Our warehouses move goods racks and loose boxes between storage and packing by hand.
We need a self-driving transport robot with a lifting platform that goes under a rack, raises it, carries it and sets it down.

1. Quantity: 300 a year. A mid-priced product: cost matters, but not ahead of safety.
2. Payload 200 kg, with its centre up to 150 mm ahead of or behind the robot's middle. Flat area for boxes: at least 600 x 450 mm.
3. Our racks are 300 mm clear underneath and 620 mm clear between the legs. Their feet must travel at least 25 mm off the floor. Raising takes 8 s at most, and the load stays up without power.
4. At least 1 m/s forward with full load, on ramps up to 4%. The floors have gentle humps and dips of 10 mm.
5. It turns on the spot within a 1.1 m circle and is no taller than 1400 mm.
6. Own mass 80 kg.
7. Eight hours' running at an average of 120 W.
8. It charges itself at our docks: two sprung contacts, 140 and 158 mm above the floor, 58.4 V, 15 A, with a magnet midway between them. Robots may arrive 15 mm off to either side.
9. It works among people, to ISO 3691-4. It must detect a person lying on the floor wherever it is about to move. Gaps under the moving platform must not trap fingers.
10. A standing person needs a touch screen and an emergency stop. A second stop belongs at the other end.
11. A dead robot must roll by hand. Whatever people hold must take a 300 N pull toward the load.
12. Someone may step on a corner of the platform: 1000 N.
13. Battery and fuses are changed with the robot standing on the floor.
14. Dry indoor use, IP20.

---

**What the racks and the floor demand**

The rack's underside at 300 mm sets the height. I put the lowered platform at 280 mm and give it 50 mm of stroke, so it rises to 330 mm and carries the rack's feet 30 mm off the floor. Everything else must fit below 280 mm. The screen must be at standing height, so it goes on a mast at the front, and the robot backs under the rack.

The robot comes to about 92.5 kg, so about 292 kg moves when it is laden. Rolling at 2% takes 57 N, a 4% ramp 115 N and 0.3 m/s² another 88 N: 260 N at the floor.

**Keeping the driven tyres on the floor**

Two driven wheels under the middle let it turn on the spot. If they were fixed to a rigid body between castors, a tyre would hang free in a 10 mm dip, without drive or brakes. So each drive wheel shares a rocker with a rear castor. The front castors stay on the frame.

The levers alone are not enough. The empty body weighs 755 N, 49 mm ahead of the axle, and gives the tyres 755 × 215/474 × 116/326 = 122 N. The rockers' own 147 N add 117 N. At a friction of 0.6 that grips with 143 N, but the brakes pull 282 N. A coil spring therefore presses on each rocker's nose: 5.17 N/mm × 41 mm = 212 N, 288 mm from the pivot. I estimate 705 N on both tyres empty and about 870 N with the load 150 mm forward.

The pivot lies 210 mm behind the axle. The body's 755 × 0.259 = 196 N m, less the springs' 122 N m, lets the load's centre go 37 mm behind the pivot, to 247 mm. With the pivot at 120 mm the front castors would lift at 142 mm, short of the brief.

Rubber stops allow 2.6° each way, which is a hump or dip of nearly 12 mm.

**Wheels that fit beside the lift**

Only 61.5 mm lie between the wheel well's inner edge and the tyre, and the 25 mm rocker is in there too. An in-line gearmotor doesn't fit, so the motor goes inside the wheel. Each hub motor gives 12 N m rated on a 170 mm tyre: 2 × 12/0.085 = 282 N against the 260 N needed. At 135 rpm it runs 1.2 m/s.

A 6004 and a 6002 bearing stand on either side of the tyre's middle. I estimate 860 N at most on a tyre, which makes 860 × 62 mm = 53 N m at the rocker's face. In the C45 axle, 19 mm with a 9 mm bore, that is 83 MPa, and about 100 with its clamping flat, a third of its yield; fatigue at the flat is still to be worked out.

A 12 N m spring-applied brake sits on each rocker. A latching hand lever frees it for pushing, and a sensor prevents a restart while the lever is latched.

**Raising 200 kg in a flat body**

A scissor folded to 10° would need 2090/tan 10° = 12 kN to start. Four screw jacks need four drives kept in step. I choose two cross shafts with a 25 mm crank at each end, whose rollers run in slots of two lift beams. The torque is 213 kg × 9.81 × 0.025 = 52 N m; the worm gearmotor gives 80 rated and 120 peak. Half a turn at 36°/s takes 5 s. The cranks stand at dead centre at both ends, and between them the motor's brake holds the load.

An 08B chain turns the rear shaft. Even with the whole load there it pulls only 52/0.0325 = 1.6 kN, and it breaks at 17.8 kN. The slots are closed because a load 150 mm forward lies ahead of the front shaft, so the rear rollers must hold the beams down. The beams are 8 mm wear plate. Four chromed 30 mm posts in bronze bushes guide the platform.

**Platform edge and fingers**

The deck is 5 mm 5052 sheet with an 8 x 20 mm 6061 rim welded below it. The rim leaves 27 mm over the body when lowered. Two cross bars, 16 x 20 mm, run under the deck. Plain bars would leave only 21 mm over the front guide bushes' flanges and 22 mm beside the rear ones, so each bar has notches 6 mm deep that end 17 mm clear of the flanges: √(17² + 21²) = 27 mm. In a notch the bar keeps 16 × 14²/6 = 523 mm³, about what a plain 8 x 20 mm bar has. A rubber lip closes the gap that opens over the mast's foot. For 1000 N on a front corner I estimate 71 MPa in the rim, against about 110 allowed beside a weld; a 6 mm rim would carry 94.

**Frame and mast**

At 300 a year, laser-cut and welded steel needs no casting tools. A 4 mm base plate carries two 3 mm spines and 2 mm bulkheads; most of its screws go into tapped holes or pressed-in nuts. Windows in the base plate save mass and cool the drives. The pads' dowel holes are reamed after welding, so the wheels stand parallel.

The mast is two 1.5 mm steel channels, welded into a 145 x 56 mm box, with a 38 mm tube as the handle at 650 mm. At its door and hatch, 300 N × 255 mm = 77 N m give about 16 MPa. Its milled foot stands on an 8 mm shelf, for which I estimate 61 MPa.

Rockers, bearing blocks and hubs are machined from 6061, which needs no tool and saves mass. Only the screen housing, with its ribs and bosses, is moulded, in an aluminium tool with 1° of draft.

**Seeing a person on the floor**

A scanner above the body looks over someone lying down. Two hang through the base plate and look under the skirt, at 83 and 85 mm. The rear castors hide the flanks from the rear one, so a third watches the right flank from the gap under the deck, at 237 mm. Rubber safety edges surround the body.

Down a 4% ramp the brakes slow it by (282 − 115)/292 = 0.57 m/s². From 1.2 m/s that takes 1.26 m of the 2.3 m field; the rest is for reaction.

**Power, charging and cables**

A 51.2 V, 20 Ah pack holds 1024 Wh, or 8.5 h at 120 W. It hangs in a tray under the base plate, 27.5 mm off the floor, because the lift fills the space above. Two brass bars meet the dock. A blocking diode keeps them dead elsewhere, and a reed switch senses the dock's magnet.

Motors' bought parts, brakes, gearmotor, castors, drives, scanners and computer are catalogue items. Most power looms run on the right and most signal looms on the left; a tray carries crossing cables over the chain. Cables to the rockers keep slack for the swing. The mast's three leads plug in on top of its foot.

**Assembly and service**

The lift is built on a bench as one unit and lowered into the frame, where its two dowels locate it in the base plate. Electrics, rockers, castors, sensors and skirts follow, then the top plate. The guide bushes stay loose until the deck holds the posts, and are locked from below. The battery tray and mast come last. For service the tray is let down to the floor and slides out between the front castors; the fuses lie behind a side hatch.

**Check against the brief**

- Volume: the processes suit 300 a year. Cost: not costed; the parts list must be priced before release.
- Payload and its position: front castors stay down to 247 mm at rest, met; starting on a ramp with the load behind: to be tested. Flat area: 709 x 540 mm, less the rounded rear corners, met.
- Rack: 20 mm clear above, 556 mm wide over the safety edges, feet 30 mm up, 5 s, held without power: met.
- Speed 1.2 m/s, and ramp force, 57 + 115 = 172 N of the 282 rated for a steady climb: met. Grip, and humps of up to 12 mm: to be tested.
- Turning circle about 0.93 m, set by the screen's corners; height 1250 mm: met.
- Mass: missed, about 92.5 kg against 80. Will you accept that? Saving 12.5 kg would take a lighter, dearer frame and make tipping easier.
- Running time: 8.5 h on paper with a new pack, to be tested. Below 960/1024 = 94% of its capacity it falls short of 8 h, so a larger pack or charging between trips must be settled.
- Dock: bars at 140 and 158 mm, flat contact 20 mm to each side, 20 A fuse for 15 A, met. The fuse holder is rated 58 V, short of the dock's 58.4: missed until one for at least 60 V replaces it. Whether the reed switch still senses the magnet from 15 mm off: to be tested.
- Lying person: partly missed. Beside the right flank only the safety edge meets them, at 0.3 m/s in a turn. A strip beside the left skirt, some 50 mm wide toward the rear, is also unseen. The third scanner must hang low at the front right corner, like the left one. A new place for the speaker that stands there, and a way for the scanner's two leads to the left side, must first be worked out. The model that follows doesn't have this change yet; it, your answer on the mass and the other points missed or left open here hold up its release. Whether the fields then catch a lying body past the strip on each side is to be tested. Stopping distance: to be tested. ISO 3691-4 as a whole isn't shown: the stop functions' performance levels must be worked out.
- Finger gap: 27 mm round the platform's edge and at the guide bushes, against the 25 of ISO 13854, met there. The third scanner's head rises through the top plate and leaves only √(20² + 5²) = 21 mm to the rim: missed until that scanner moves to the front. The notched bars under full load: to be tested.
- Screen and both stops: met. Mounted straight on its panel, the rear stop's head would lie 4.5 mm behind the cover's face, where a flat palm may not press it. Its pocket's floor is therefore raised by 12 mm, and the head stands 7.5 mm proud, within the safety edge's 8 mm. A flat palm's press on it: to be tested. Rolling by hand: about 20 N empty, to be tested.
- 300 N pull: the mast holds on paper, with 16 MPa against a yield of at least 140; its shelf is to be tested. Tipping moment is 300 N × 0.65 m = 195 N m against 907 N × 0.331 m = 300, to be tested. A handle at 917 mm would make it 275, too thin a margin, so people will stoop a little. Above roughly 125 N the empty body nods back onto its stops. That stays open: weaker springs or a pivot farther back would raise the limit but cost grip, and the balance must be found before release.
- Corner step: 94 × 6/8 = 71 MPa in the 8 mm rim against about 110, to be tested. On a rear corner the step also makes the empty body nod back onto its stops, which is open too until springs and pivot are settled.
- Battery and fuses: the 212 mm tray passes between the front castors, at least 222 mm apart, and the fuses' opening is 64 x 40 mm: met. IP20: to be tested.

design.py (build123d, millimetres) builds the pieces and their assembly, and ends with product, the parts list, where each made piece names the folder of its shop programs. Its other words: bodies: what moves as one, the first standing still; joins: how the copies of a body hold; joints: a tree, each at 0 in the pose drawn; holds_by: the pair that keeps a setting, or hand, or load; stops: copies that meet at the end of a range; loops: pins that close a linkage; couples: gears, screws, belts and cables; rolls: how it runs on the floor; springs: their two ends; cables: drawn only; order: each copy with the way it comes from, and how far; show: about six seconds of the product at work; along: threaded on before the wire is fixed; in_place: wound, tied or threaded where it sits; carries: the load of its use; yearly: how many are made in a year; spec: the ratings, loads, sizes and flows of such a product; drives: what moves each axis; tools: tool points with their payload. Part 1 of 4:

FILE: design.py
"""Jacking warehouse robot for 200 kg: two hub motors on sprung rockers with the rear castors, two swivelling front castors on the frame, a crank-cam deck lift and a mast with screen and handles."""

import math

from build123d import *


# Threads: pitch, clearance hole
PITCH = {3: 0.5, 4: 0.7, 5: 0.8, 6: 1, 8: 1.25}
CLEAR = {3: 3.4, 4: 4.5, 5: 5.5, 6: 6.6, 8: 9}
FLOAT_HOLE, CLINCH_HOLE = 5.5, 5.4  # for M4: a hole that takes up weld and bend tolerance, and that of a self-clinching nut
LEAD = 0.5  # lead-in chamfer of bores and spigots
EDGE_BREAK = 0.4  # chamfer on the cut edges that a hand meets, where the piece is too large to tumble; drawn only on the deck and the top plate
DOWEL, DOWEL_TIGHT, DOWEL_SLIP, DOWEL_IN = (6, 16), 5.98, 6.02, 9  # ISO 2338 pin, its two reamed holes, and how deep it is pressed
DOWEL_HOLE_L, BLOCK_DOWEL_HOLE_L = DOWEL_IN + 4, DOWEL[1] - 1
DOWEL_SLOT = 1  # one dowel of each pair locates; the other only clocks, in a slot this much longer than wide
CIRCLIP_T, CIRCLIP_GROOVE = 1.2, (19, 1.3)  # DIN 471 for a 20 shaft: diameter and width of the groove

# Body
WIDTH, LENGTH, CORNER = 540, 800, 90
BASE_Z, BASE_T = 100, 4
FLOOR = BASE_Z + BASE_T
SKIRT_T, SKIRT_TOP, SKIRT_SEAM = 1.2, 226, 1.2
INSIDE_X, INSIDE_Y = WIDTH / 2 - SKIRT_T, LENGTH / 2 - SKIRT_T
TOP_T = 2
EDGE_OUT, EDGE_H = 8, 18  # safety edge
EDGE_L = LENGTH + WIDTH - SKIRT_SEAM - (4 - math.pi) * CORNER  # half way round the skirt
EDGE_LEAD_X, EDGE_LEAD_Z, EDGE_BOSS = 78, 111, (12, 3)  # a rubber boss takes its lead through a hole that passes the M8 plug
SLIT_X, SLIT_WRAP, SLIT_W, SLIT_Z = 149, 70, 1.5, 135  # a fine slit runs from the rear face so many degrees round each corner
REAR_SCREW = (87, -378)  # far enough in that its head leaves 27 to the deck's rim

# Frame
WALL_T, BULKHEAD_T, BASE_GAP = 3, 2, 0.8
WELL_X, WELL_Y = 135.5, 95  # wheel wells
CARRIER_GAP = 3  # the castor carrier rises through a window of its own shape in the base plate
BASE_WINDOWS = [((0, -64), (196, 112)), ((0, -226), (84, 72))]
COOLED, COOLED_LAP = ("Converter", "Lift drive", "Wheel drive", "Computer"), (8, 10)  # each covers a window in the base plate, which brings air to its underside
RAIL_T, RAIL_H, RAIL_END, RAIL_WINDOW, RAIL_WINDOW_Y = 2, 112, 309, (72, 48), (50, 150, 236)
RAIL_X = INSIDE_X - RAIL_T
FUSE_AT, FUSE_OPENING, FUSE_HATCH, FUSE_SCREW_Y = (-RAIL_WINDOW_Y[-1], BASE_Z + RAIL_H / 2), (64, 40), (98, 52, 1.5), 42  # y, z of the fuses' hatch, on the right side
SKIRT_SCREWS = [(15, 124), (135, 124), (250, 124), (15, 200), (301, 200)]  # y, z on each side of each half
SPINE_X, SPINE_H, SEAT_H, SEAT_Y, SEAT_W = 131, 90, 112, 120, 24
SEAT_Z, BAY_X = FLOOR + SEAT_H, SPINE_X + WALL_T  # the cable tray lies on the seats; the side bays begin outside the spines
ARCH_T, ARCH_Y, ARCH_Z, ARCH_R = 1.2, 99, 185, 3  # inside of the wheel arch; the looms lie on its roof
BAY_SHELF_Z, BAY_SHELF_T = 118, 2  # floor of the rear bays, over the rockers
BAY_FLOOR = BAY_SHELF_Z + BAY_SHELF_T
BULKHEAD_Y, BULKHEAD_LIP, BULKHEAD_TOP_LIP = 286, 23, (143, 245)
BULKHEAD_WINDOWS = [(0, 110), (-102, 36), (102, 36), (-156, 30), (156, 30)]  # x, width
REAR_WINDOWS = [(-15, 80), *BULKHEAD_WINDOWS[1:]]  # the middle one leaves a web for the rear scanner's bracket
BULKHEAD_WINDOW_Z, REAR_WINDOW_Z = (119, 211), (135, 211)
TOP_SCREW_X, TOP_SCREW_Y = (155, 230), 301
SHELF_T, SHELF_W, SHELF_END, RIB_FOOT = 8, 276, 396, 25  # the mast shelf spans two ribs, which stand in line with the spines
GROMMET_HOLE, MOTOR_LEAD_AT, ARCH_LEAD_X, BATTERY_LEAD_AT = 28, (113, 232), 174, (105, -325.5)  # the plugs pass the bare holes, and slit grommets close them

# Castors
REAR_CASTOR, FRONT_CASTOR = (190, -326), (180, 264)  # x, y; the front pair swivels between the battery tray and the scanner's head
CASTOR_HOLES, CASTOR_PLATE = (74, 52), (94, 72, 3)
CASTOR_D, CASTOR_W, CASTOR_TRAIL = 75, 58, 25
PAD_T = 8
CASTOR_H = BASE_Z - PAD_T

# Hub motors; z runs outward from the middle of the tyre
TRACK, WHEEL_D, WHEEL_W, RIM_D = 450, 170, 56, 146
AXLE_Z = WHEEL_D / 2
ROTOR_D, STATOR_D, STACK, TEETH, MAGNETS = 130, 117, 34, 27, 30
HUB_WALL, HUB_ROOM_D, COVER_PCD = 4, 124, 138
INNER_BEARING, OUTER_BEARING, LIFT_BEARING = (20, 42, 12, 27), (15, 32, 9, 20.4), (20, 47, 14, 28.6)  # 6004, 6002, 6204: bore, outside, width, inner ring
INNER_BORE, OUTER_BORE = (size[1] - 0.02 for size in (INNER_BEARING, OUTER_BEARING))  # N7 seats: the outer rings turn under the load
INNER_JOURNAL, OUTER_JOURNAL = (size[0] - 0.02 for size in (INNER_BEARING, OUTER_BEARING))  # g6: the inner rings slide on the axle
HUB_SHIM, HUB_FLOAT, HUB_SHOULDER_D = (15, 21, 1), 0.05, 20  # DIN 988, chosen at assembly for this end float: each bearing stops the wheel one way, on a shoulder of the axle
SPIGOT_D, TYRE_BORE = ROTOR_D - 0.12, RIM_D - 4
INNER_SEAT, OUTER_SEAT = -WHEEL_W / 2 - INNER_BEARING[2], WHEEL_W / 2 - HUB_WALL
NOSE_D, NOSE_FLATS, NOSE_Z, NOSE_END = 42, 36, -42, -49
SEAL = (20, 30, 7)
ENCODER = (46, 58, 3)
AXLE_END, AXLE_SHANK, AXLE_FLAT, AXLE_BORE = -87, 19, 7.5, 9  # seal and bearing pass over the shank without touching its flat
AXLE_OUTLET, AXLE_OUTLET_Z = (16, 8), -18  # slot in which the cores turn out of the bore
STATOR_SEAT, STATOR_SHOULDER, HALL_ANGLE = (22, 14), -8, 45
STATOR_FIT = STATOR_SEAT[0] + 0.04
BRAKE_D, BRAKE_W, BRAKE_SINK, BRAKE_BOLT_R, BRAKE_BOLTS = 94, 23, 5.5, 43, (30, 150, 270)
LEVER_AT, LEVER_L, LEVER_T, LEVER_OFF, LEVER_SWING = (54, -15), 62, 6, 8, 30  # hand release: its pin from the axle, and its distance from the brake's back
LEVER_SENSOR_AT, SENSOR_HOLE = (96, -14), 8.4  # from the axle: a sensor in the swing arm sees the lever only while the brake is free to hold
KEY_W, KEY_DEEP, KEY_TOP = 6, 3.5, 2.8  # DIN 6885 key 6 x 6: depth in the shaft and in the hub

# Suspension
# Each swing arm is a rocker from the drive wheel to a rear castor. Its pivot lies far back, so that a load toward the rear of the deck doesn't rear the body.
# A spring on the arm's nose presses the tyre down wherever the load stands, and is too weak to lift the empty body off its castors.
ARM_X, ARM_T = 150.5, 25
PIVOT_Y, PIVOT_Z, PIVOT_D, PIN_SEAT = -210, 62, 20, 22
BUSH = (PIVOT_D, 23, 16.5, 30)  # flanged composite bush
BUSH_FLANGE, PIVOT_PLAY = (BUSH[1] - BUSH[0]) / 2, 0.1
PIVOT_BLOCK = (84, 50, 47)  # under the wheel's track, so that the bushes bear little tilt
PIVOT_X, PIVOT_TOP = ARM_X + ARM_T / 2 + PIVOT_PLAY + BUSH_FLANGE + PIVOT_BLOCK[0] / 2, BASE_Z - PAD_T - PIVOT_Z
PIVOT_SCREWS, PIVOT_DOWEL_X, PIVOT_DOWEL_HOLE_L = (64, 36), 32, DOWEL[1] - PAD_T + 2
ARM_TOP, ARM_HUB, ARM_BOTTOM, HORN_Y, HORN_TOP = AXLE_FLAT - 0.3, 45, -50, 30, 29  # from the axle; the two horns and the bottom carry the brake
ARM_BACK, ARM_BELLY, ARM_NOSE, ARM_NOSE_END = -4, -41, -24, 132
TAIL_TOP, TAIL_H, TAIL_Y, TAIL_THREAD = CASTOR_H - AXLE_Z, 14, (-288, -238), 16  # the tail thins toward its end, where the castor swings under it
CARRIER_T, CARRIER_EDGE, CARRIER_SCREW_Y, CARRIER_DOWEL_Y = 12, (238, -365, -282), (-279, -257), (-268, -246)  # edge: outer x, rear y, and the y where it begins to taper
CLAMP_T, CLAMP_L, CLAMP_SCREW_Y = 12, 46, 16.5
STOP_Y, STOP_SCREW, STOP_PAD, STOP_WASHER, STOP_HOLE = 114, (10, 60), (20, 9.6, 4), (10.5, 20, 2), 15  # the rubber pads grip the screw's shoulder
SPRING_Y, SPRING_WIRE, SPRING_D, SPRING_COILS, SPRING_FREE, SPRING_FITTED = 78, 3, 25, 15, 115, 74
SPRING_BORE, SPRING_FLANGE, SPRING_SEAT_H, SPRING_PAD_W = SPRING_D - 2 * SPRING_WIRE, 4, 14, 26
SPRING_Z = AXLE_Z + ARM_BACK + SPRING_FLANGE
SPRING_PAD_Z = SPRING_Z + SPRING_FITTED + SPRING_FLANGE
SWING = math.degrees(math.atan((BASE_Z - STOP_PAD[2] - AXLE_Z - ARM_BACK) / (STOP_Y + STOP_PAD[0] / 2 - PIVOT_Y)))  # the wheel follows a hump or dip of 12 between the castors

# Deck
DECK_Z, DECK_T, DECK_EDGE = 280, 5, 25
RIM_T, APRON_T = 8, 3  # the welded rim carries a person who steps on a front corner
NOTCH_W, NOTCH_Y, NOTCH_R = 162, 309, 16
APRON_H = DECK_EDGE - DECK_T  # lines the notch as deep as the rim, so that all the deck's edge leaves 27 for fingers
LIP_T, LIP_LAP, LIP_DROP = 1.5, 14, 23  # a rubber lip hangs from it, shuts the gap over the mast foot when the deck is up, and folds on a finger
DECK_SCREW_PITCH, BEAM_X, POST_Y = 17, 104, (-262, 178)
POSTS = [(side * (BEAM_X + way * DECK_SCREW_PITCH / 2), y) for side in (-1, 1) for way, y in zip((-1, 1), POST_Y)]
FIXTURE_SQUARE, FIXTURE_Y = 180, -34
DECK_RIB, CROSS_RIB = (25, 350, 12), (WIDTH - 2 * RIM_T, 16, DECK_EDGE - DECK_T)
RIB_NOTCH = (64, 156, 6)  # from x to x on each side, and depth: leaves 27 for fingers at the guide bushes' flanges

# Lift
STROKE, SHAFT_D, SHAFT_L, SHAFT_Z = 50, 20, 194, 149
THROW = STROKE / 2
CHAIN_PITCH, CHAIN_LINKS, CHAIN_ROLLER, SPROCKET_TEETH, SPROCKET_W = 12.7, 62, 8.51, 16, 7.2  # ISO 606 08B-1
SPROCKET_R = CHAIN_PITCH / 2 / math.sin(math.pi / SPROCKET_TEETH)
SHAFT_GAP = (CHAIN_LINKS - SPROCKET_TEETH) * CHAIN_PITCH / 2
SHAFT_Y = (108, 108 - SHAFT_GAP)
LIFT_Y = sum(SHAFT_Y) / 2
BLOCK_X, BLOCK_T, BLOCK_W, BLOCK_SCREW_Y, BLOCK_THROUGH, BLOCK_BAR = 75, 20, 66, 24, 40, (-20, 12)  # one block on each side holds both shafts
LIFT_BORE, LIFT_BORE_L = LIFT_BEARING[1] + 0.03, LIFT_BEARING[2] + 0.2  # G7 seat with end float: the outer rings find their place, and retaining compound keeps it
CLIP_X = BLOCK_X - LIFT_BEARING[2]  # the inner rings are pressed up to circlips here
SPACER_D, SPACER_L, SPACER_Y, SPACER_THREAD = 16, 2 * (BLOCK_X - BLOCK_T), 60, 17
TENSIONER, TENSIONER_SCREW_Y = (56, 32), 18  # length and height of its case
CRANK_T, CRANK_HUB, CRANK_NOSE, SHIM_T = 20, 19, 12, 2
ROLLER_D, ROLLER_W, ROLLER_STUD, STUD_D, STUD_PLAIN = 19, 11, 20, 8, 10  # KR19 cam roller
GEAR_W, GEAR_L, GEAR_BELOW, GEAR_HUB_L, WORM_OFFSET, GEAR_RING_T = 60, 96, 41, 66, 45, 6  # the gearmotor hangs on the front shaft, clear of the base plate
GEAR_SPIGOT, GEAR_PCD = 50, 65
GEAR_X = CIRCLIP_T - CLIP_X + 2 * GEAR_RING_T + GEAR_HUB_L / 2
CHAIN_X = GEAR_X + GEAR_HUB_L / 2 + GEAR_RING_T + SPROCKET_W / 2
TORQUE_ARM_T, TORQUE_ARM_L, TORQUE_ARM_ENDS, TORQUE_EYE = 5, SHAFT_GAP / 2 - SPACER_Y, (84, 44), 30
SPROCKET_SCREW_X = 14
SHAFT_KEYS = [(-87, 14), (GEAR_X, 32), (CHAIN_X + 11, 20), (87, 14)]  # x, length
BEAM_T, BEAM_Z, BEAM_OVER, BEAM_WAIST = 8, (106, 146), 12, 110
TIE_T, TIE_REACH = 2, (18, 13)  # rear and front tie: from the lap screws to the web
SLOT_W, SLOT_TRAVEL = ROLLER_D + 0.1, STROKE + 2
POST_D, POST_PLAY, POST_FOOT, LAP_SCREW_Z = 30, 0.1, 108, (117, 137)
POST_L, LAP_L, LAP_X = DECK_Z - DECK_T - POST_FOOT, BEAM_Z[1] - POST_FOOT, (DECK_SCREW_PITCH - BEAM_T) / 2
GUIDE_D, GUIDE_L, GUIDE_FLANGE, GUIDE_FLANGE_T, GUIDE_BOLT_R, GREASE_GROOVE = 38, 28, 62, 6, 26, (31.5, 3)  # at the top of the stroke the beams and ties stay 4 under the bushes
GUIDE_TURNS, GUIDE_ACCESS = (160, 65, 20, 115), 13  # the flanges are turned so that a driver reaches their screws through the base plate, with the deck on
WIPER = (30, 36, 4)
LIMIT_Y, LIMIT_Z, LIMIT_GAP = 56, (114, 195), 1.5

# Battery
BATTERY, TRAY_T, TRAY_Z, TRAY_W, TRAY_WALL_TOP = (204, 500, 64), 3, 27.5, 212, 96
FOAM, FOAM_R, FOAM_Y, BUFFER, BUFFER_X = (180, 24, 8), 4, (-138, 150), (44, 50, 25), 73
TRAY_L, TRAY_FLANGE, TRAY_HOLE = BATTERY[1] + 2 * (BUFFER[2] - 1 + TRAY_T), 31, 7.5  # its end walls are the pack's guards; it hangs by them, and slides out between the castors
TRAY_RELIEF = 2 * TRAY_T + 1  # each wall ends so far short of the corner
TRAY_SCREWS = [(x, end * 295) for end in (-1, 1) for x in (-75, -25, 25, 75)]
BATTERY_SOCKET_X, BATTERY_SOCKET, TRAY_PLUG_HOLE = 30, (34, 20), 38  # on the pack's rear end; its plug stands out of the tray, where a hand reaches it under the skirt
BATTERY_PLUG = (23, 10, 30, 55)  # thread, its length, grip, and length outside the socket

# Rear controls and charging contacts
PANEL_Y, PANEL_W, PANEL_FOOT, PANEL_NOTCH, SHEET_T = -367, 270, 24, 72, 2
PANEL_SCREWS = [(x, PANEL_Y + 18) for x in (-125, 0, 125)]
BUTTON_Z, STOP_X, MAIN_X, RESET_X, BUTTON_HOLE = 201, -91, 52, 95, 16.2
POCKET_H, POCKET_R, POCKET_WALL, POCKET_FLOOR, POCKET_END = 34, 6, 2, 1.5, 24
STOP_OUT, STOP_BORE, POCKET_SCREW_X = 12, 29, 20  # the stop stands so far out from the panel, and its nut and contacts pass the bore
POCKETS = [(STOP_X, 2 * POCKET_END), ((MAIN_X + RESET_X) / 2, RESET_X - MAIN_X + 2 * POCKET_END)]  # x, width
CHARGE_Z, CHARGE_FACE, CHARGE_BACK, CHARGE_SCREW_X = 149, (56, 44), (132, 44, 12), 57
CONTACT, CONTACT_PITCH, CONTACT_SUNK, CONTACT_SCREW_X = (46, 8, 19), 18, 3.2, 12
SLEEVE = (4.2, 7, 10)  # carries the current from the lug to the contact
DOCK_SWITCH = (6, 25)  # a reed switch between the contacts, which a magnet in the dock closes

# Mast and head
MAST_W, MAST_Y, MAST_T, MAST_R = 145, 330, 1.5, 3
MAST_D = 56
MAST_MID = MAST_Y + MAST_D / 2
FOOT_W, FOOT_Y, FOOT_R, FOOT_TOP = 156, (312, 398), 13, 282
SPIGOT_H, SPIGOT_PLAY, FOOT_POCKET, FOOT_CABLE = 50, 0.3, (110, 42, 75, 9), (22, 20)
FOOT_BOLTS = [(x, y) for x in (-44, 0, 44) for y in (-13, 13)]
SOCKET_PLATE, SOCKET_SCREW_X, SOCKET_Z = (138, 49), 62.5, FOOT_TOP + SPIGOT_H + SHEET_T  # the mast's three leads plug in on top of the foot
MAST_SOCKET, MAST_PLUG = (16, 15, 20, 4), (12, 8.5, 15, 37)  # M12 to IEC 61076-2-101: panel thread, its length, flange, its height; the plug's sizes as the battery's
SMA_X, SMA_D, SMA_FLATS, SMA_L, SMA_TAIL, SMA_PLUG = -44, 6.35, 8, 9.5, 14, (4.5, 22)  # SMA, 1/4-36: the plug begins and ends so far over the plate
DOOR_Z, DOOR_OPENING, DOOR, DOOR_SCREWS = 390, (104, 90), (132, 106), (118, 70)  # a door in the mast's front lets a hand at the plugs
MAST_SCREW_X, MAST_SCREW_Z = 60, 312
SIDE_SCREW_Y, SIDE_SCREW_Z, SIDE_THREAD, SIDE_DRILL = 14, 297, 12, 18  # drilled through into the foot's pocket
GUSSET = (50, 12, 24, 60)  # width, depth, mean height, slope
HATCH, HATCH_Z, HATCH_LAP = (72, 42), 416, 7
HANDLE_D, HANDLE_SPAN, HANDLE_Z, PLUG_T = 38, 410, 650, 4
HEAD_W, HEAD_Z, TILT, HEAD_PLATE_T = 214, (1052, 1157), 20, 3
COVER_BAR, COVER_STEM, COVER_GAP = (180, 1066, 1146), (92, 1006), 0.6  # width, bottom, top
COVER_SCREWS = [(-84, 1139), (0, 1139), (84, 1139), (-84, 1073), (84, 1073), (-40, 1012), (40, 1012)]
COVER_FRAME_T = 3
SCREEN_BOX, SCREEN_R, SCREEN_BACK_T, SCREEN_WALL, SCREEN_RISE = (300, 200, 48), 14, 3, 3, 70.5
SCREEN_SCREWS, HEAD_STOP = (276, 176), (102, 24)
HEAD_SCREWS, HEAD_WINDOW = [(x, y) for x in (-85, 85) for y in (-55, 25)], (0, -25, 120, 60)
SCREEN, SCREEN_VIEW, GASKET_T, CLAMP_BAR, CLAMP_BAR_AT = (235, 145, 8), (222, 128), 1.5, (14, 180, 3), (70, 82)  # 10.1 inch
LEDGE = (40, 6, 6)  # backs the wall under the stop button
DRAFT, INSERT_L, BEZEL_Z = 1, 6, SCREEN_BOX[2] - SCREEN_WALL
PILLAR_L = 35  # standoffs between the shell and its back
SCREEN_Z, PILLAR_Z = BEZEL_Z - 1 - SCREEN[2], SCREEN_BACK_T + PILLAR_L
HEAD_STOP_AT = Plane((HEAD_STOP[0], SCREEN_BOX[1] / 2 - (HEAD_STOP[1] - SCREEN_BACK_T) * math.tan(math.radians(DRAFT)), HEAD_STOP[1]), (1, 0, 0), Vector(0, 1, 0).rotate(Axis.X, DRAFT))
NORMAL = Vector(0, math.cos(math.radians(TILT)), math.sin(math.radians(TILT)))
UP = Vector(0, -NORMAL.Z, NORMAL.Y)
HEAD = Plane(Vector(0, MAST_Y + MAST_D, HEAD_Z[0]) + NORMAL * HEAD_PLATE_T + UP * SCREEN_RISE, (-1, 0, 0), NORMAL)  # back of the screen housing
HEAD_TOP = HEAD.to_local_coords(Vector(0, MAST_Y, HEAD_Z[1]))

# Sensors and electrics
# The front and rear scanners hang head down through the base plate and look out under the skirt, 83 and 85 over the floor.
# The rear one hangs between the castors, which hide the flanks from it; the side scanner watches the right flank from the gap under the deck.
SCANNER, SCANNER_HEAD, SCANNER_BACK_R = (80, 60), (62, 35), 16  # width and height of its body and of its head
SCANNER_Y, SCANNER_TURN, SCANNER_SCREW_X, BRACKET_SCREWS = 342, 45, 18, (15, -24)  # each faces a corner, so that its 270 degrees take in an end and a side
FRONT_SCANNER, REAR_SCANNER, SIDE_SCANNER = (-213, FLOOR + 1 + SCANNER[1], -1), (54, FLOOR + SHEET_T + 1 + SCANNER[1], -1), (-188, 155, 1)  # x as seen on its bulkhead, height of its base, and which way is up
SCANNER_SEATS = ([FRONT_SCANNER], [REAR_SCANNER, SIDE_SCANNER])  # on the front and on the rear bulkhead
CAMERA_Y, CAMERA_Z, CAMERA, CAMERA_SCREW_X, CAMERA_FOOT_Y = 372, 165, (90, 25, 25), 22, -18
BOARD_AT, BOARD, BOARD_HOLES, STANDOFF_H = (-177, -200), (80, 100, 1.6), (70, 90), 10
BOARD_PLUGS = {"supply": (-26, 36), "bus": (2, 36), "low switch": (28, 16), "high switch": (28, 0), "sensor bus": (28, -16), "charge relay": (2, -38), "safety": (-24, -38)}
CABLE_TRAY_Y, CABLE_TRAY_W, CABLE_TRAY_T = (-226, -106), 280, 2
CABLE_TRAY_SCREW = (146, (-112, -96))  # x, y
PLUG_H, EAR_T, EAR_L = 8, 4.5, 10
RELAY_PLUGS = [(-14, -12), (14, -12), (-14, 12), (14, 12)]
UNITS = {  # place, size, screws on each ear, plugs on top
    "Fuse holder": ((240, -240, BAY_FLOOR), (44, 56, 46), (0,), [(0, 6), (14, -10), (14, 21), (-14, -20), (-14, 21)]),
    "Main relay": ((160, -158, BAY_FLOOR), (40, 44, 46), (0,), RELAY_PLUGS),
    "Precharge relay": ((203, -150, BAY_FLOOR), (28, 44, 30), (0,), [(0, -14), (0, 14)]),
    "Drive contactor": ((242, -150, BAY_FLOOR), (40, 44, 46), (0,), [*RELAY_PLUGS, (0, 0)]),
    "Charge diode": ((200, -240, BAY_FLOOR), (30, 56, 30), (0,), [(8, -8)]),
    "Charge relay": ((161, -240, BAY_FLOOR), (40, 44, 46), (0,), [(-14, -15), (14, -15), (-14, 0), (14, 15), (-14, 15), (0, -15)]),
    "Converter": ((166, 212, FLOOR), (50, 100, 28), (0,), [(16, -40), (-16, 18), (16, -24)]),
    "Lift drive": ((228, 197, FLOOR), (52, 100, 32), (0,), [(18, -40), (0, -8), (0, 42), (-18, -40)]),
    "Wheel drive": ((0, 240, FLOOR), (140, 62, 34), (-55, 55), [(-50, -8), (50, -8), (24, 2), (-62, -25), (62, -25), (-24, 10), (24, 22), (-8, -20)]),
    "Computer": ((-197, 202, FLOOR), (112, 130, 45), (-40, 40), [(-12, 54), (-12, 40), (8, 54), (8, 40), (28, 54), (-28, 26), (28, 40), (-20, -56), (-6, -56), (8, -56)]),
    "Safety relay": ((-242, -195, BAY_FLOOR), (42, 136, 46), (0,), [*[(x, y) for y in (*range(45, -46, -15), 60) for x in (-10, 10)], (-10, -60)]),
    "Inertial sensor": ((-20, -148, FLOOR), (36, 26, 14), (0,), [(0, 0)]),
    "Speaker": ((166, 352, FLOOR), (56, 44, 46), (0,), [(-10, -12)]),
}

LOW = (Align.CENTER, Align.CENTER, Align.MIN)
CUT = Mode.SUBTRACT
X, Y, Z = Vector(1, 0, 0), Vector(0, 1, 0), Vector(0, 0, 1)
SIDES = (-1, 1)


# Features that many pieces share


def polar(r, angle):
    return r * math.cos(math.radians(angle)), r * math.sin(math.radians(angle))


def grid(w, l, x=0, y=0):
    return [(x + i * w / 2, y + j * l / 2) for i in SIDES for j in SIDES]


def block(xs, ys, zs, mode=Mode.ADD):
    with Locations((min(xs), min(ys), min(zs))):
        Box(*(abs(b - a) for a, b in (xs, ys, zs)), align=Align.MIN, mode=mode)


def disc(d, z0, z1, mode=Mode.ADD):
    with Locations((0, 0, z0)):
        Cylinder(d / 2, z1 - z0, align=LOW, mode=mode)


def holes(points, way, d, depth, mode=CUT):
    with Locations(*[Plane(origin=p, z_dir=way).location for p in points]):
        Cylinder(d / 2, depth, align=LOW, mode=mode)


def tap_drill(m):
    return round(m - PITCH[m] + 0.01, 1)


def blind_threads(points, way, m, depth):
    holes(points, way, m, depth)
    holes(points, way, tap_drill(m), depth + 3 * PITCH[m])


def dowel_holes(points, way):
    holes(points, way, DOWEL_TIGHT, DOWEL_HOLE_L)


def lead_ins(points, way, d):
    with Locations(*[Plane(origin=p, z_dir=way).location for p in points]):
        Cone(d / 2 + LEAD, d / 2, LEAD, align=LOW, mode=CUT)


def strip(points, t, r):
    """Section of a bent sheet: t thick about the line through points, with the inside radius r at each corner."""
    p = [Vector(*q) for q in points]
    ways = [(b - a).normalized() for a, b in zip(p, p[1:])]
    left = [Z.cross(w) for w in ways]
    edges = [Edge.make_line(q - n * t / 2, q + n * t / 2) for q, n in ((p[0], left[0]), (p[-1], left[-1]))]
    for off in (-t / 2, t / 2):
        at = p[0] + left[0] * off
        for k in range(1, len(p) - 1):
            back = (r + t / 2) * math.tan(math.radians(ways[k - 1].get_angle(ways[k])) / 2)
            a, b = p[k] - ways[k - 1] * back + left[k - 1] * off, p[k] + ways[k] * back + left[k] * off
            edges += [Edge.make_line(at, a), Edge.make_tangent_arc(a, ways[k - 1], b)]
            at = b
        edges.append(Edge.make_line(at, p[-1] + left[-1] * off))
    return Face(Wire(edges))


def fold(points, t, r, along, span):
    """A bent strip, run along x (points are y, z), y (x, z) or z (x, y) over span."""
    plane = Plane.YZ if along is X else Plane.XZ if along is Y else Plane.XY
    extrude(Location(along * min(span)) * (plane * strip(points, t, r)), abs(span[1] - span[0]), dir=along)


def tee(grow):
    """Outline of the mast cover in x and z, grown all round."""
    (bar, low, high), (stem, foot) = COVER_BAR, COVER_STEM
    half = [(stem / 2 + grow, foot - grow), (stem / 2 + grow, low - grow), (bar / 2 + grow, low - grow), (bar / 2 + grow, high + grow)]
    with BuildSketch() as outline:
        Polygon(*half, *[(-x, z) for x, z in half[::-1]], align=None)
        fillet(outline.vertices(), 4)
    return Plane.XZ * outline.sketch


def unit_screws(name):
    (x, y, _), (_, l, _), across, _ = UNITS[name]
    return [(x + u, y + side * (l + EAR_L) / 2) for u in across for side in SIDES]


def unit_holes(z):
    """For the units that stand on the floor at that height."""
    return [p for name in UNITS if UNITS[name][0][2] == z for p in unit_screws(name)]


def guide_screws():
    return [(x + u, y + v) for (x, y), turn in zip(POSTS, GUIDE_TURNS) for u, v in (polar(side * GUIDE_BOLT_R, turn) for side in SIDES)]


LIFT_SCREWS = [p for y in SHAFT_Y for p in grid(2 * BLOCK_X - BLOCK_T, 2 * BLOCK_SCREW_Y, y=y)]
GROMMETS = [*[(side * MOTOR_LEAD_AT[0], MOTOR_LEAD_AT[1]) for side in SIDES], BATTERY_LEAD_AT]
LIFT_DOWELS = [(BLOCK_T / 2 - BLOCK_X, y) for y in SHAFT_Y]
PIVOT_HOLES, PIVOT_DOWELS = grid(*PIVOT_SCREWS), [(side * PIVOT_DOWEL_X, 0) for side in SIDES]
GEAR_SCREWS = [polar(GEAR_PCD / 2, 45 + 90 * k) for k in range(4)]  # y, z
FUSE_SCREWS = [(FUSE_AT[0] + end * FUSE_SCREW_Y, FUSE_AT[1]) for end in SIDES]  # y, z


def carrier_plan(grow=0):
    """Outline of the right castor carrier, grown all round."""
    inner, (outer, rear, taper), front = ARM_X - ARM_T / 2, CARRIER_EDGE, TAIL_Y[1]
    with BuildSketch() as plan:
        Polygon((inner, front), (inner, rear), (outer, rear), (outer, taper), (inner + ARM_T, front), align=None)
        fillet(plan.vertices(), 10)
        if grow:
            offset(amount=grow)
    return plan.sketch


def vent(name):
    """Middle and size of the window under a cooled unit; in the side bays it ends short of the castor pad."""
    (x, y, _), (w, l, _), *_ = UNITS[name]
    rear, front = (y + end * (l / 2 - COOLED_LAP[1]) for end in SIDES)
    if abs(x) > BAY_X:
        front = min(front, FRONT_CASTOR[1] - CASTOR_PLATE[1] / 2 - COOLED_LAP[1])
    return (x, (rear + front) / 2), (w - 2 * COOLED_LAP[0], front - rear)


# Frame


def make_base_plate():
    rocker = carrier_plan(CARRIER_GAP)
    with BuildPart() as plate:
        with BuildSketch():
            RectangleRounded(2 * RAIL_X, 2 * (INSIDE_Y - BASE_GAP), CORNER - SKIRT_T - RAIL_T)
            with GridLocations(2 * WELL_X + WIDTH, 0, 2, 1):
                RectangleRounded(WIDTH, 2 * WELL_Y, 8, mode=CUT)
            for at, size in BASE_WINDOWS + [vent(name) for name in COOLED]:
                with Locations(at):
                    RectangleRounded(*size, 12, mode=CUT)
            add(rocker, mode=CUT)
            mirror(rocker, Plane.YZ, mode=CUT)
            drilled = [
                (CLEAR[6], LIFT_SCREWS),
                (DOWEL_SLIP, LIFT_DOWELS[:1]),
                (GUIDE_ACCESS, guide_screws()),
                (CLEAR[4], [(side * CAMERA_SCREW_X, CAMERA_Y + CAMERA_FOOT_Y) for side in SIDES]),
                (GROMMET_HOLE, GROMMETS),
                (SCANNER_HEAD[0] + 4, [(FRONT_SCANNER[0], SCANNER_Y), (-REAR_SCANNER[0], -SCANNER_Y)]),
                (8.2, [(side * ARM_X, STOP_Y) for side in SIDES]),
                (CLEAR[8], [p for side in SIDES for p in grid(*CASTOR_HOLES, side * FRONT_CASTOR[0], FRONT_CASTOR[1])]),  # tips of the castor screws
                (CLEAR[6], [(side * PIVOT_X + x, PIVOT_Y + y) for side in SIDES for x, y in PIVOT_HOLES + PIVOT_DOWELS]),  # tips of the pivot screws and of the reamer
                (6, TRAY_SCREWS),
                (4, PANEL_SCREWS),
                (3, unit_holes(FLOOR)),
            ]
            for d, points in drilled:
                with Locations(*points):
                    Circle(d / 2, mode=CUT)
            with Locations(LIFT_DOWELS[1]):
                SlotCenterToCenter(DOWEL_SLOT, DOWEL_SLIP, rotation=90, mode=CUT)
        extrude(amount=BASE_T)
    return plate.part


def make_spine():
    mid = WALL_T / 2
    with BuildPart() as spine:
        with BuildSketch(Plane.YZ):
            Rectangle(2 * BULKHEAD_Y, SPINE_H, align=(Align.CENTER, Align.MIN))
            with Locations(*[(y, SPINE_H / 2 + 2) for y in (-235, -160, 160, 235)]):
                RectangleRounded(50, 44, 16, mode=CUT)
        extrude(amount=WALL_T)
        fold([(mid, SPINE_H), (mid, SEAT_H - mid), (SEAT_W, SEAT_H - mid)], WALL_T, WALL_T, Y, (-SEAT_Y, SEAT_Y))  # seat of the cable tray
        with BuildSketch(Plane.YZ):
            with Locations(*[(-LIMIT_Y, z - FLOOR) for z in LIMIT_Z]):
                SlotCenterToCenter(2, 8.4, rotation=90)
        extrude(amount=WALL_T, mode=CUT)
        holes([(CABLE_TRAY_SCREW[0] - SPINE_X, end * y, SEAT_H) for end in SIDES for y in CABLE_TRAY_SCREW[1]], -Z, 4, WALL_T)
    return spine.part


def bulkhead_nuts(scanners):
    """Place on the far face, and the way out of it."""
    return [*[((side * x, TOP_SCREW_Y - BULKHEAD_Y, SKIRT_TOP - FLOOR - BULKHEAD_T), -Z) for side in SIDES for x in TOP_SCREW_X],
            *[((at_x + side * BRACKET_SCREWS[0], 0, at_z + up * BRACKET_SCREWS[1] - FLOOR), -Y) for at_x, at_z, up in scanners for side in SIDES]]


def cross_wall(windows, window_z, scanners):
    t, high, mid, clear = BULKHEAD_T, SKIRT_TOP - FLOOR, BULKHEAD_T / 2, 2 * BULKHEAD_T + 1
    with BuildPart() as wall:
        with BuildSketch(Plane.XZ):
            Rectangle(2 * RAIL_X, high - clear, align=(Align.CENTER, Align.MIN))
            Rectangle(SHELF_W, high, align=(Align.CENTER, Align.MIN))
            for x, w in windows:
                with Locations((x, sum(window_z) / 2 - FLOOR)):
                    RectangleRounded(w, window_z[1] - window_z[0], 10, mode=CUT)
        extrude(amount=-t)
        for side in SIDES:
            fold([(mid, high - clear), (mid, high - mid), (BULKHEAD_LIP, high - mid)], t, t, X, [side * v for v in BULKHEAD_TOP_LIP])
        for place, way in bulkhead_nuts(scanners):
            holes([place], -way, CLINCH_HOLE, t)
    return wall.part


def make_bulkhead():
    return cross_wall(BULKHEAD_WINDOWS, BULKHEAD_WINDOW_Z, SCANNER_SEATS[0])


def make_rear_bulkhead():
    x0, x1 = ARM_X - ARM_T / 2 - CARRIER_GAP, CARRIER_EDGE[0] + CARRIER_GAP
    with BuildPart() as wall:
        add(cross_wall(REAR_WINDOWS, REAR_WINDOW_Z, SCANNER_SEATS[1]))
        with BuildSketch(Plane.XZ):  # the castor carriers pass under it
            with GridLocations(x0 + x1, 0, 2, 1):
                RectangleRounded(x1 - x0, 2 * (BAY_SHELF_Z - FLOOR), 3)
        extrude(amount=-BULKHEAD_T, mode=CUT)
    return wall.part


def make_wheel_arch():
    """Shuts the tyre off from the electrics, and is the floor of the cable duct over it."""
    y, z = ARCH_Y + ARCH_T / 2, ARCH_Z + ARCH_T / 2
    with BuildPart() as arch:
        fold([(-y, FLOOR), (-y, z), (y, z), (y, FLOOR)], ARCH_T, ARCH_R, X, (BAY_X, RAIL_X))
        holes([(ARCH_LEAD_X, 0, ARCH_Z)], Z, GROMMET_HOLE, ARCH_T)
    return arch.part


def make_side_rail():
    """Carries the outer end of the pivot pad to the bulkheads, and backs the skirts."""
    with BuildPart() as rail:
        with BuildSketch(Plane.YZ):
            Rectangle(2 * RAIL_END, RAIL_H, align=(Align.CENTER, Align.MIN))
            with Locations(*[(end * y, RAIL_H / 2) for end in SIDES for y in RAIL_WINDOW_Y]):
                RectangleRounded(*RAIL_WINDOW, 14, mode=CUT)
            with Locations(*[(end * y, z - BASE_Z) for end in SIDES for y, z in SKIRT_SCREWS], *[(y, z - BASE_Z) for y, z in FUSE_SCREWS]):
                Circle(4 / 2, mode=CUT)
        extrude(amount=RAIL_T)
    return rail.part


def bay_shelf(side, threads):
    with BuildPart() as shelf:
        block((side * BAY_X, side * RAIL_X), (-BULKHEAD_Y, -ARCH_Y - ARCH_T), (0, BAY_SHELF_T))
        holes([(x, y, 0) for x, y in threads if side * x > 0], Z, 3, BAY_SHELF_T)
    return shelf.part


def make_control_shelf():
    return bay_shelf(-1, unit_holes(BAY_FLOOR) + grid(*BOARD_HOLES, *BOARD_AT))


def make_power_shelf():
    return bay_shelf(1, unit_holes(BAY_FLOOR))


def make_pivot_pad():
    with BuildPart() as pad:
        with BuildSketch():
            RectangleRounded(*PIVOT_BLOCK[:2], 3)
            with Locations(*PIVOT_HOLES):
                Circle(6 / 2, mode=CUT)
            with Locations(*PIVOT_DOWELS):  # both pads are reamed in one jig after welding, which sets the wheels parallel
                Circle(DOWEL_TIGHT / 2, mode=CUT)
        extrude(amount=PAD_T)
    return pad.part


def make_spring_pad():
    """Stands out from the spine into the wheel well, and takes the upper spring seat."""
    with BuildPart() as pad:
        with BuildSketch() as plan:
            with Locations((BAY_X - ARM_X, 0)):
                Rectangle(ARM_X - BAY_X + SPRING_PAD_W / 2, SPRING_PAD_W, align=(Align.MIN, Align.CENTER))
            fillet(plan.vertices().group_by(Axis.X)[-1], 8)
            Circle(6 / 2, mode=CUT)
        extrude(amount=PAD_T)
    return pad.part


def make_castor_pad():
    with BuildPart() as pad:
        with BuildSketch():
            RectangleRounded(CASTOR_PLATE[0] + 4, CASTOR_PLATE[1] + 4, 8)
            with GridLocations(*CASTOR_HOLES, 2, 2):
                Circle(8 / 2, mode=CUT)
            Circle(22, mode=CUT)
        extrude(amount=PAD_T)
    return pad.part


def make_mast_rib():
    long, high = SHELF_END - 8 - BULKHEAD_Y - BULKHEAD_T, SKIRT_TOP - SHELF_T - FLOOR
    with BuildPart() as rib:
        with BuildSketch(Plane.YZ):
            Polygon((0, 0), (RIB_FOOT, 0), (long, high - RIB_FOOT), (long, high), (0, high), align=None)
        extrude(amount=WALL_T / 2, both=True)
    return rib.part


def make_mast_shelf():
    with BuildPart() as shelf:
        block((-SHELF_W / 2, SHELF_W / 2), (BULKHEAD_Y + BULKHEAD_T - MAST_MID, SHELF_END - MAST_MID), (0, SHELF_T))
        holes([(x, y, 0) for x, y in FOOT_BOLTS], Z, 8, SHELF_T)
        holes([(side * FOOT_CABLE[0], 0, 0) for side in SIDES], Z, FOOT_CABLE[1], SHELF_T)
    return shelf.part


def make_battery_tray():
    mid, top = TRAY_T / 2, BASE_Z - TRAY_Z - TRAY_T / 2
    wall, end, floor = TRAY_W / 2 - mid, TRAY_L / 2 - mid, TRAY_L / 2 - TRAY_RELIEF
    with BuildPart() as tray:
        fold([(-wall, TRAY_WALL_TOP - TRAY_Z), (-wall, mid), (wall, mid), (wall, TRAY_WALL_TOP - TRAY_Z)], TRAY_T, TRAY_T, Y, (-floor, floor))
        for side in SIDES:
            fold([(side * floor, mid), (side * end, mid), (side * end, top), (side * (TRAY_L / 2 + TRAY_FLANGE), top)], TRAY_T, TRAY_T, X, (TRAY_RELIEF - TRAY_W / 2, TRAY_W / 2 - TRAY_RELIEF))
        holes([(x, y, top - mid) for x, y in TRAY_SCREWS], Z, TRAY_HOLE, TRAY_T)
        holes([(BATTERY_SOCKET_X, -TRAY_L / 2, TRAY_T + BATTERY[2] / 2)], Y, TRAY_PLUG_HOLE, TRAY_T)
    return tray.part


def make_battery_buffer():
    with BuildPart() as buffer:
        with BuildSketch():
            RectangleRounded(*BUFFER[:2], FOAM_R)
        extrude(amount=BUFFER[2])
    return buffer.part


def make_battery_pad():
    with BuildPart() as pad:
        with BuildSketch():
            RectangleRounded(*FOAM[:2], FOAM_R)
        extrude(amount=FOAM[2])
    return pad.part


# Covers


def skirt_half(end):
    x, y = WIDTH / 2 - SKIRT_T / 2, end * (LENGTH / 2 - SKIRT_T / 2)
    fold([(-x, end * SKIRT_SEAM / 2), (-x, y), (x, y), (x, end * SKIRT_SEAM / 2)], SKIRT_T, CORNER - SKIRT_T, Z, (0, SKIRT_TOP - BASE_Z))
    holes([(-WIDTH / 2, end * v, z - BASE_Z) for v, z in SKIRT_SCREWS], X, FLOAT_HOLE, WIDTH)
    holes([(end * EDGE_LEAD_X, 0, EDGE_LEAD_Z - BASE_Z)], Y * end, EDGE_BOSS[0], LENGTH)


def make_rear_skirt():
    corner = Vector(WIDTH / 2 - CORNER, CORNER - LENGTH / 2)
    with BuildPart() as skirt:
        skirt_half(-1)
        with BuildSketch(Plane.XZ):
            for x, w in POCKETS:
                with Locations((x, BUTTON_Z - BASE_Z)):
                    RectangleRounded(w, POCKET_H, POCKET_R)
            with Locations((0, CHARGE_Z - BASE_Z)):
                RectangleRounded(CHARGE_FACE[0] + 0.6, CHARGE_FACE[1] + 0.6, 3.3)
                with GridLocations(2 * CHARGE_SCREW_X, 0, 2, 1):
                    Circle(CLEAR[4] / 2)
        extrude(amount=LENGTH, mode=CUT)
        with BuildSketch(Plane.XY.offset(SLIT_Z - BASE_Z)):
            Polygon((SLIT_X, corner.Y), (SLIT_X, -LENGTH), (WIDTH, -LENGTH), corner + Vector(polar(2 * CORNER, SLIT_WRAP - 90)), corner, align=None)
            mirror(about=Plane.YZ)
        extrude(amount=SLIT_W / 2, both=True, mode=CUT)
        with BuildSketch(Plane.YZ):  # way to the fuses
            with Locations((FUSE_AT[0], FUSE_AT[1] - BASE_Z)):
                RectangleRounded(*FUSE_OPENING, 10)
                with GridLocations(2 * FUSE_SCREW_Y, 0, 2, 1):
                    Circle(FLOAT_HOLE / 2)
        extrude(amount=WIDTH, mode=CUT)
    return skirt.part


def make_fuse_hatch():
    with BuildPart() as hatch:
        with BuildSketch():
            RectangleRounded(*FUSE_HATCH[:2], 8)
            with GridLocations(2 * FUSE_SCREW_Y, 0, 2, 1):
                Circle(CLEAR[4] / 2, mode=CUT)
        extrude(amount=FUSE_HATCH[2])
    return hatch.part


def make_front_skirt():
    (speaker_x, *_), (_, _, speaker_h), *_ = UNITS["Speaker"]
    with BuildPart() as skirt:
        skirt_half(1)
        with BuildSketch(Plane.XZ):  # camera window and speaker slots
            with Locations((0, CAMERA_Z - BASE_Z)):
                SlotOverall(CAMERA[0] - 4, CAMERA[2] - 4)
            with Locations((speaker_x, BASE_T + speaker_h / 2 + 6)):
                with GridLocations(0, 6, 1, 4):
                    SlotOverall(22, 2.5)
        extrude(amount=-LENGTH, mode=CUT)
    return skirt.part


def top_screws():
    return [p for x in TOP_SCREW_X for p in grid(2 * x, 2 * TOP_SCREW_Y)] + [(side * REAR_SCREW[0], REAR_SCREW[1]) for side in SIDES]

def make_top_plate():
    with BuildPart() as plate:
        with BuildSketch():
            RectangleRounded(WIDTH, LENGTH, CORNER)
            with Locations((0, FOOT_Y[0] - 1)):
                RectangleRounded(FOOT_W + 2, LENGTH, FOOT_R + 1, align=(Align.CENTER, Align.MIN), mode=CUT)
            with Locations(*POSTS):
                Circle(GUIDE_D / 2 + 0.6, mode=CUT)  # the bushes are set to the posts
            with Locations((-SIDE_SCANNER[0], -SCANNER_Y)):
                Circle(SCANNER_HEAD[0] / 2 + 2, mode=CUT)
            with Locations(*top_screws()):
                Circle(FLOAT_HOLE / 2, mode=CUT)
            with Locations(*guide_screws()):
                Circle(CLEAR[6] / 2, mode=CUT)
        extrude(amount=TOP_T)
        chamfer(plate.faces().sort_by(Axis.Z)[-1].outer_wire().edges(), EDGE_BREAK)
    return plate.part


def make_switch_panel():
    mid, top = SHEET_T / 2, SKIRT_TOP - FLOOR - SHEET_T / 2
    with BuildPart() as panel:
        fold([(PANEL_FOOT, mid), (mid, mid), (mid, top), (-30, top)], SHEET_T, SHEET_T, X, (-PANEL_W / 2, PANEL_W / 2))
        holes([(x, 0, BUTTON_Z - FLOOR) for x in (MAIN_X, RESET_X)], Y, BUTTON_HOLE, SHEET_T)
        holes([(STOP_X, 0, BUTTON_Z - FLOOR)], Y, STOP_BORE, SHEET_T)
        holes([(STOP_X + side * POCKET_SCREW_X, 0, BUTTON_Z - FLOOR) for side in SIDES], Y, CLEAR[4], SHEET_T)
        holes([(x, y - PANEL_Y, 0) for x, y in PANEL_SCREWS], Z, CLEAR[4], SHEET_T)
        holes([(side * REAR_SCREW[0], REAR_SCREW[1] - PANEL_Y, top - mid) for side in SIDES], Z, CLINCH_HOLE, SHEET_T)
        with BuildSketch(Plane.XZ):  # way for the charging leads
            with Locations((0, CHARGE_Z - FLOOR)):
                RectangleRounded(180, 50, 10)
        extrude(amount=-SHEET_T, mode=CUT)
        block([side * PANEL_NOTCH / 2 - REAR_SCANNER[0] for side in SIDES], (0, PANEL_FOOT), (0, CHARGE_Z - FLOOR), CUT)  # it straddles the rear scanner
    return panel.part


def make_pocket(width, buttons, floor=POCKET_FLOOR):
    with BuildPart() as pocket:
        with BuildSketch():
            RectangleRounded(width + 2 * POCKET_WALL, POCKET_H + 2 * POCKET_WALL, POCKET_R + POCKET_WALL)
        extrude(amount=INSIDE_Y + PANEL_Y - 0.6)
        with BuildSketch(Plane.XY.offset(floor)):
            RectangleRounded(width, POCKET_H, POCKET_R)
        extrude(amount=INSIDE_Y, mode=CUT)
        holes([(x, 0, 0) for x in buttons], Z, BUTTON_HOLE + 0.3, floor)
    return pocket.part


def make_stop_pocket():
    """Its raised floor brings the stop's head out past the skirt; the nut and the contacts lie in the bore behind."""
    with BuildPart() as pocket:
        add(make_pocket(POCKETS[0][1], [0], POCKET_FLOOR + STOP_OUT))
        disc(STOP_BORE, 0, STOP_OUT - SHEET_T, CUT)
        blind_threads([(side * POCKET_SCREW_X, 0, 0) for side in SIDES], Z, 4, 7)
    return pocket.part


def make_switch_pocket():
    return make_pocket(POCKETS[1][1], [x - POCKETS[1][0] for x in (MAIN_X, RESET_X)])


CONTACT_HOLES = (CLEAR[4], SLEEVE[1] + 0.2)


def make_charge_block():
    back = -SKIRT_T - CHARGE_BACK[2]
    with BuildPart() as carrier:
        with BuildSketch(Plane.XY.offset(back)):
            RectangleRounded(*CHARGE_BACK[:2], 3)
        extrude(amount=CHARGE_BACK[2])
        with BuildSketch():
            RectangleRounded(*CHARGE_FACE, 3)
        extrude(amount=-SKIRT_T)
        with BuildSketch():
            with GridLocations(0, CONTACT_PITCH, 1, 2):
                RectangleRounded(CONTACT[0] + 5, CONTACT[1] + 0.2, 2.5)
        extrude(amount=-CONTACT_SUNK, mode=CUT)
        for way, d in zip(SIDES, CONTACT_HOLES):
            holes([(way * CONTACT_SCREW_X, side * CONTACT_PITCH / 2, 0) for side in SIDES], -Z, d, -back)
        holes([(side * CHARGE_SCREW_X, 0, 0) for side in SIDES], -Z, 4, -back)
        disc(DOCK_SWITCH[0], back, 0, CUT)
    return carrier.part


def make_charge_contact():
    with BuildPart() as contact:
        Box(*CONTACT, align=LOW)
        fillet(contact.edges().filter_by(Axis.Y).group_by(Axis.Z)[-1], 3)
        blind_threads([(side * CONTACT_SCREW_X, 0, 0) for side in SIDES], Z, 4, 11)
    return contact.part


def make_scanner_bracket():
    """Its four holes take the scanner standing or hanging."""
    mid, reach = SHEET_T / 2, SCANNER_Y - BULKHEAD_Y - BULKHEAD_T
    with BuildPart() as bracket:
        fold([(mid, BRACKET_SCREWS[1] - 10), (mid, -mid), (reach + 25, -mid)], SHEET_T, SHEET_T, X, (-25, 25))
        holes([(side * BRACKET_SCREWS[0], 0, BRACKET_SCREWS[1]) for side in SIDES], Y, CLEAR[4], SHEET_T)
        holes([Y * reach + Vector(polar(side * SCANNER_SCREW_X, up * SCANNER_TURN)) for side in SIDES for up in SIDES], -Z, CLEAR[3], SHEET_T)
    return bracket.part


def make_camera_bracket():
    mid, high = SHEET_T / 2, CAMERA_Z - FLOOR
    with BuildPart() as bracket:
        fold([(CAMERA_FOOT_Y - 10, mid), (-mid, mid), (-mid, high + 12)], SHEET_T, SHEET_T, X, (-32, 32))
        holes([(side * CAMERA_SCREW_X, CAMERA_FOOT_Y, 0) for side in SIDES], Z, CLINCH_HOLE, SHEET_T)
        holes([(side * CAMERA_SCREW_X, 0, high) for side in SIDES], -Y, CLEAR[3], SHEET_T)
        holes([(0, 0, high)], -Y, 12, SHEET_T)
    return bracket.part


# Hub motor. Profiles are (diameter, z), from the face that the tool enters.

HALF, ROOM = WHEEL_W / 2, WHEEL_W / 2 - HUB_WALL
SHELL_BORE = [(ROTOR_D + 2 * LEAD, -HALF), (ROTOR_D, LEAD - HALF), (ROTOR_D, STACK / 2), (HUB_ROOM_D, STACK / 2), (HUB_ROOM_D, ROOM), (OUTER_BORE + 2 * LEAD, ROOM), (OUTER_BORE, ROOM + LEAD), (OUTER_BORE, ROOM + OUTER_BEARING[2]), (25, ROOM + OUTER_BEARING[2]), (25, ROOM + OUTER_BEARING[2] + 1)]
SHELL_OUTSIDE = [(40, HALF + 9), (44, HALF + 7), (44, HALF), (RIM_D - 2, HALF), (RIM_D, HALF - 1), (RIM_D, -HALF)]
COVER_SPIGOT = [(SPIGOT_D - 2 * LEAD, -ROOM), (SPIGOT_D, -ROOM - LEAD), (SPIGOT_D, -HALF), (RIM_D, -HALF)]
COVER_BORE = [(HUB_ROOM_D, -ROOM), (HUB_ROOM_D, -HALF), (ENCODER[1] + 0.1, -HALF), (ENCODER[1] + 0.1, -HALF - 1), (INNER_BORE + 2 * LEAD, -HALF - 1), (INNER_BORE, -HALF - 1 - LEAD), (INNER_BORE, INNER_SEAT), (SEAL[1] + 2 * LEAD, INNER_SEAT), (SEAL[1], INNER_SEAT - LEAD), (SEAL[1], NOSE_END + 1), (24, NOSE_END + 1), (24, NOSE_END)]
COVER_OUTSIDE = [(NOSE_D - 2 * LEAD, NOSE_END), (NOSE_D, NOSE_END + LEAD), (NOSE_D, NOSE_Z), (50, NOSE_Z), (52, NOSE_Z + 1), (52, -HALF - HUB_WALL - 2), (56, -HALF - HUB_WALL), (RIM_D, -HALF - HUB_WALL)]
AXLE_INBOARD = [(AXLE_SHANK - 2, AXLE_END), (AXLE_SHANK, AXLE_END + 1), (AXLE_SHANK, NOSE_END - 7), (INNER_JOURNAL, NOSE_END - 4), (INNER_JOURNAL, -HALF), (26, -HALF)]
SHIM_SEAT = ROOM - HUB_FLOAT - HUB_SHIM[2]
AXLE_OUTBOARD = [(OUTER_JOURNAL - 2 * LEAD, ROOM + OUTER_BEARING[2]), (OUTER_JOURNAL, ROOM + OUTER_BEARING[2] - LEAD), (OUTER_JOURNAL, SHIM_SEAT), (HUB_SHOULDER_D, SHIM_SEAT), (HUB_SHOULDER_D, STATOR_SEAT[1]),
                 (STATOR_SEAT[0] - 2 * LEAD, STATOR_SEAT[1]), (STATOR_FIT, STATOR_SEAT[1] - LEAD), (STATOR_FIT, STATOR_SHOULDER), (26, STATOR_SHOULDER)]
AXLE_FLAT_END, AXLE_BORE_END = ARM_X + ARM_T / 2 - TRACK / 2, AXLE_OUTLET_Z + AXLE_OUTLET[0] / 2
AXLE_KEY_L, AXLE_KEY_Z = 14, (STATOR_SEAT[1] + STATOR_SHOULDER) / 2
COVER_BOLTS = [polar(COVER_PCD / 2, 30 + 60 * k) for k in range(6)]


def section(*profile):
    """Half section of a round piece from (diameter, z) points."""
    return Face(Wire.make_polygon([(d / 2, 0, z) for d, z in profile]))


def clip_groove(z):
    root, wide = CIRCLIP_GROOVE
    return section((root, z), (root + 2, z), (root + 2, z + wide), (root, z + wide))


def make_hub_shell():
    with BuildPart() as shell:
        revolve(section((0, SHELL_OUTSIDE[0][1]), *SHELL_OUTSIDE, *SHELL_BORE, (0, SHELL_BORE[-1][1])))
        blind_threads([(x, y, -HALF) for x, y in COVER_BOLTS], Z, 4, 10)
    return shell.part


def make_hub_cover():
    with BuildPart() as cover:
        revolve(section(*COVER_OUTSIDE, *COVER_SPIGOT[::-1], *COVER_BORE))
        for side in SIDES:  # flats that drive the brake disc
            block((-NOSE_D, NOSE_D), (side * NOSE_FLATS / 2, side * NOSE_D), (NOSE_END, NOSE_Z), CUT)
        holes([(x, y, -HALF) for x, y in COVER_BOLTS], -Z, CLEAR[4], HUB_WALL)
    return cover.part


def make_axle():
    with BuildPart() as axle:
        revolve(section((0, AXLE_END), *AXLE_INBOARD, *AXLE_OUTBOARD[::-1], (0, AXLE_OUTBOARD[0][1])))
        disc(AXLE_BORE, AXLE_END, AXLE_BORE_END, CUT)
        with BuildSketch(Plane.XZ):
            with Locations((0, AXLE_OUTLET_Z)):
                SlotOverall(*AXLE_OUTLET, rotation=90)
        extrude(amount=-20, mode=CUT)
        block((-20, 20), (AXLE_FLAT, 20), (AXLE_END, AXLE_FLAT_END), CUT)
        with BuildSketch(Plane.XZ.offset(KEY_DEEP - STATOR_SEAT[0] / 2)):
            with Locations((0, AXLE_KEY_Z)):
                SlotOverall(AXLE_KEY_L, KEY_W, rotation=90)
        extrude(amount=-KEY_W, mode=CUT)
    return axle.part


# Suspension


def make_swing_arm():
    pivot, seat, half, tail = (PIVOT_Y, PIVOT_Z - AXLE_Z), AXLE_SHANK / 2 + 0.02, ARM_T / 2, TAIL_Y[0]
    with BuildPart() as arm:
        with BuildSketch(Plane.YZ) as side_view:
            Polygon((ARM_NOSE_END, ARM_BACK), (ARM_HUB, ARM_BACK), (ARM_HUB, HORN_TOP), (HORN_Y, HORN_TOP), (HORN_Y, ARM_TOP), (-HORN_Y, ARM_TOP), (-HORN_Y, HORN_TOP), (-ARM_HUB, HORN_TOP), (-ARM_HUB, ARM_BACK),
                    (PIVOT_Y + 16, ARM_BACK), (PIVOT_Y, TAIL_TOP), (tail, TAIL_TOP), (tail, TAIL_TOP - TAIL_H), (PIVOT_Y - 16, ARM_BELLY), (-32, ARM_BELLY), (-16, ARM_BOTTOM), (16, ARM_BOTTOM),
                    (60, ARM_NOSE), (ARM_NOSE_END, ARM_NOSE), align=None)
            fillet([v for v in side_view.vertices() if v.X > tail + 1], 6.5)
            fillet(side_view.vertices().group_by(Axis.X)[0], 2)
            with Locations((0, seat)):  # axle seat, open at the top
                SlotCenterToCenter(2 * seat, 2 * seat, rotation=90, mode=CUT)
        extrude(amount=half, both=True)
        holes([(-half, *pivot)], X, PIN_SEAT, ARM_T)
        for side in SIDES:
            lead_ins([(side * half, *pivot)], X * -side, PIN_SEAT)
        holes([(-half, *polar(BRAKE_BOLT_R, a)) for a in BRAKE_BOLTS], X, 4, ARM_T)
        blind_threads([(0, side * CLAMP_SCREW_Y, ARM_TOP) for side in SIDES], -Z, 6, 14)
        holes([(0, SPRING_Y, ARM_BACK)], -Z, 6, ARM_BACK - ARM_NOSE)
        holes([(0, STOP_Y, ARM_BACK)], -Z, STOP_HOLE, ARM_BACK - ARM_NOSE)
        holes([(-half, *LEVER_SENSOR_AT)], X, SENSOR_HOLE, ARM_T)
        for d, depth in ((8, TAIL_THREAD), (tap_drill(8), TAIL_TOP - ARM_BELLY)):
            holes([(0, y, TAIL_TOP) for y in CARRIER_SCREW_Y], -Z, d, depth)
        dowel_holes([(0, y, TAIL_TOP) for y in CARRIER_DOWEL_Y], -Z)
    return arm.part
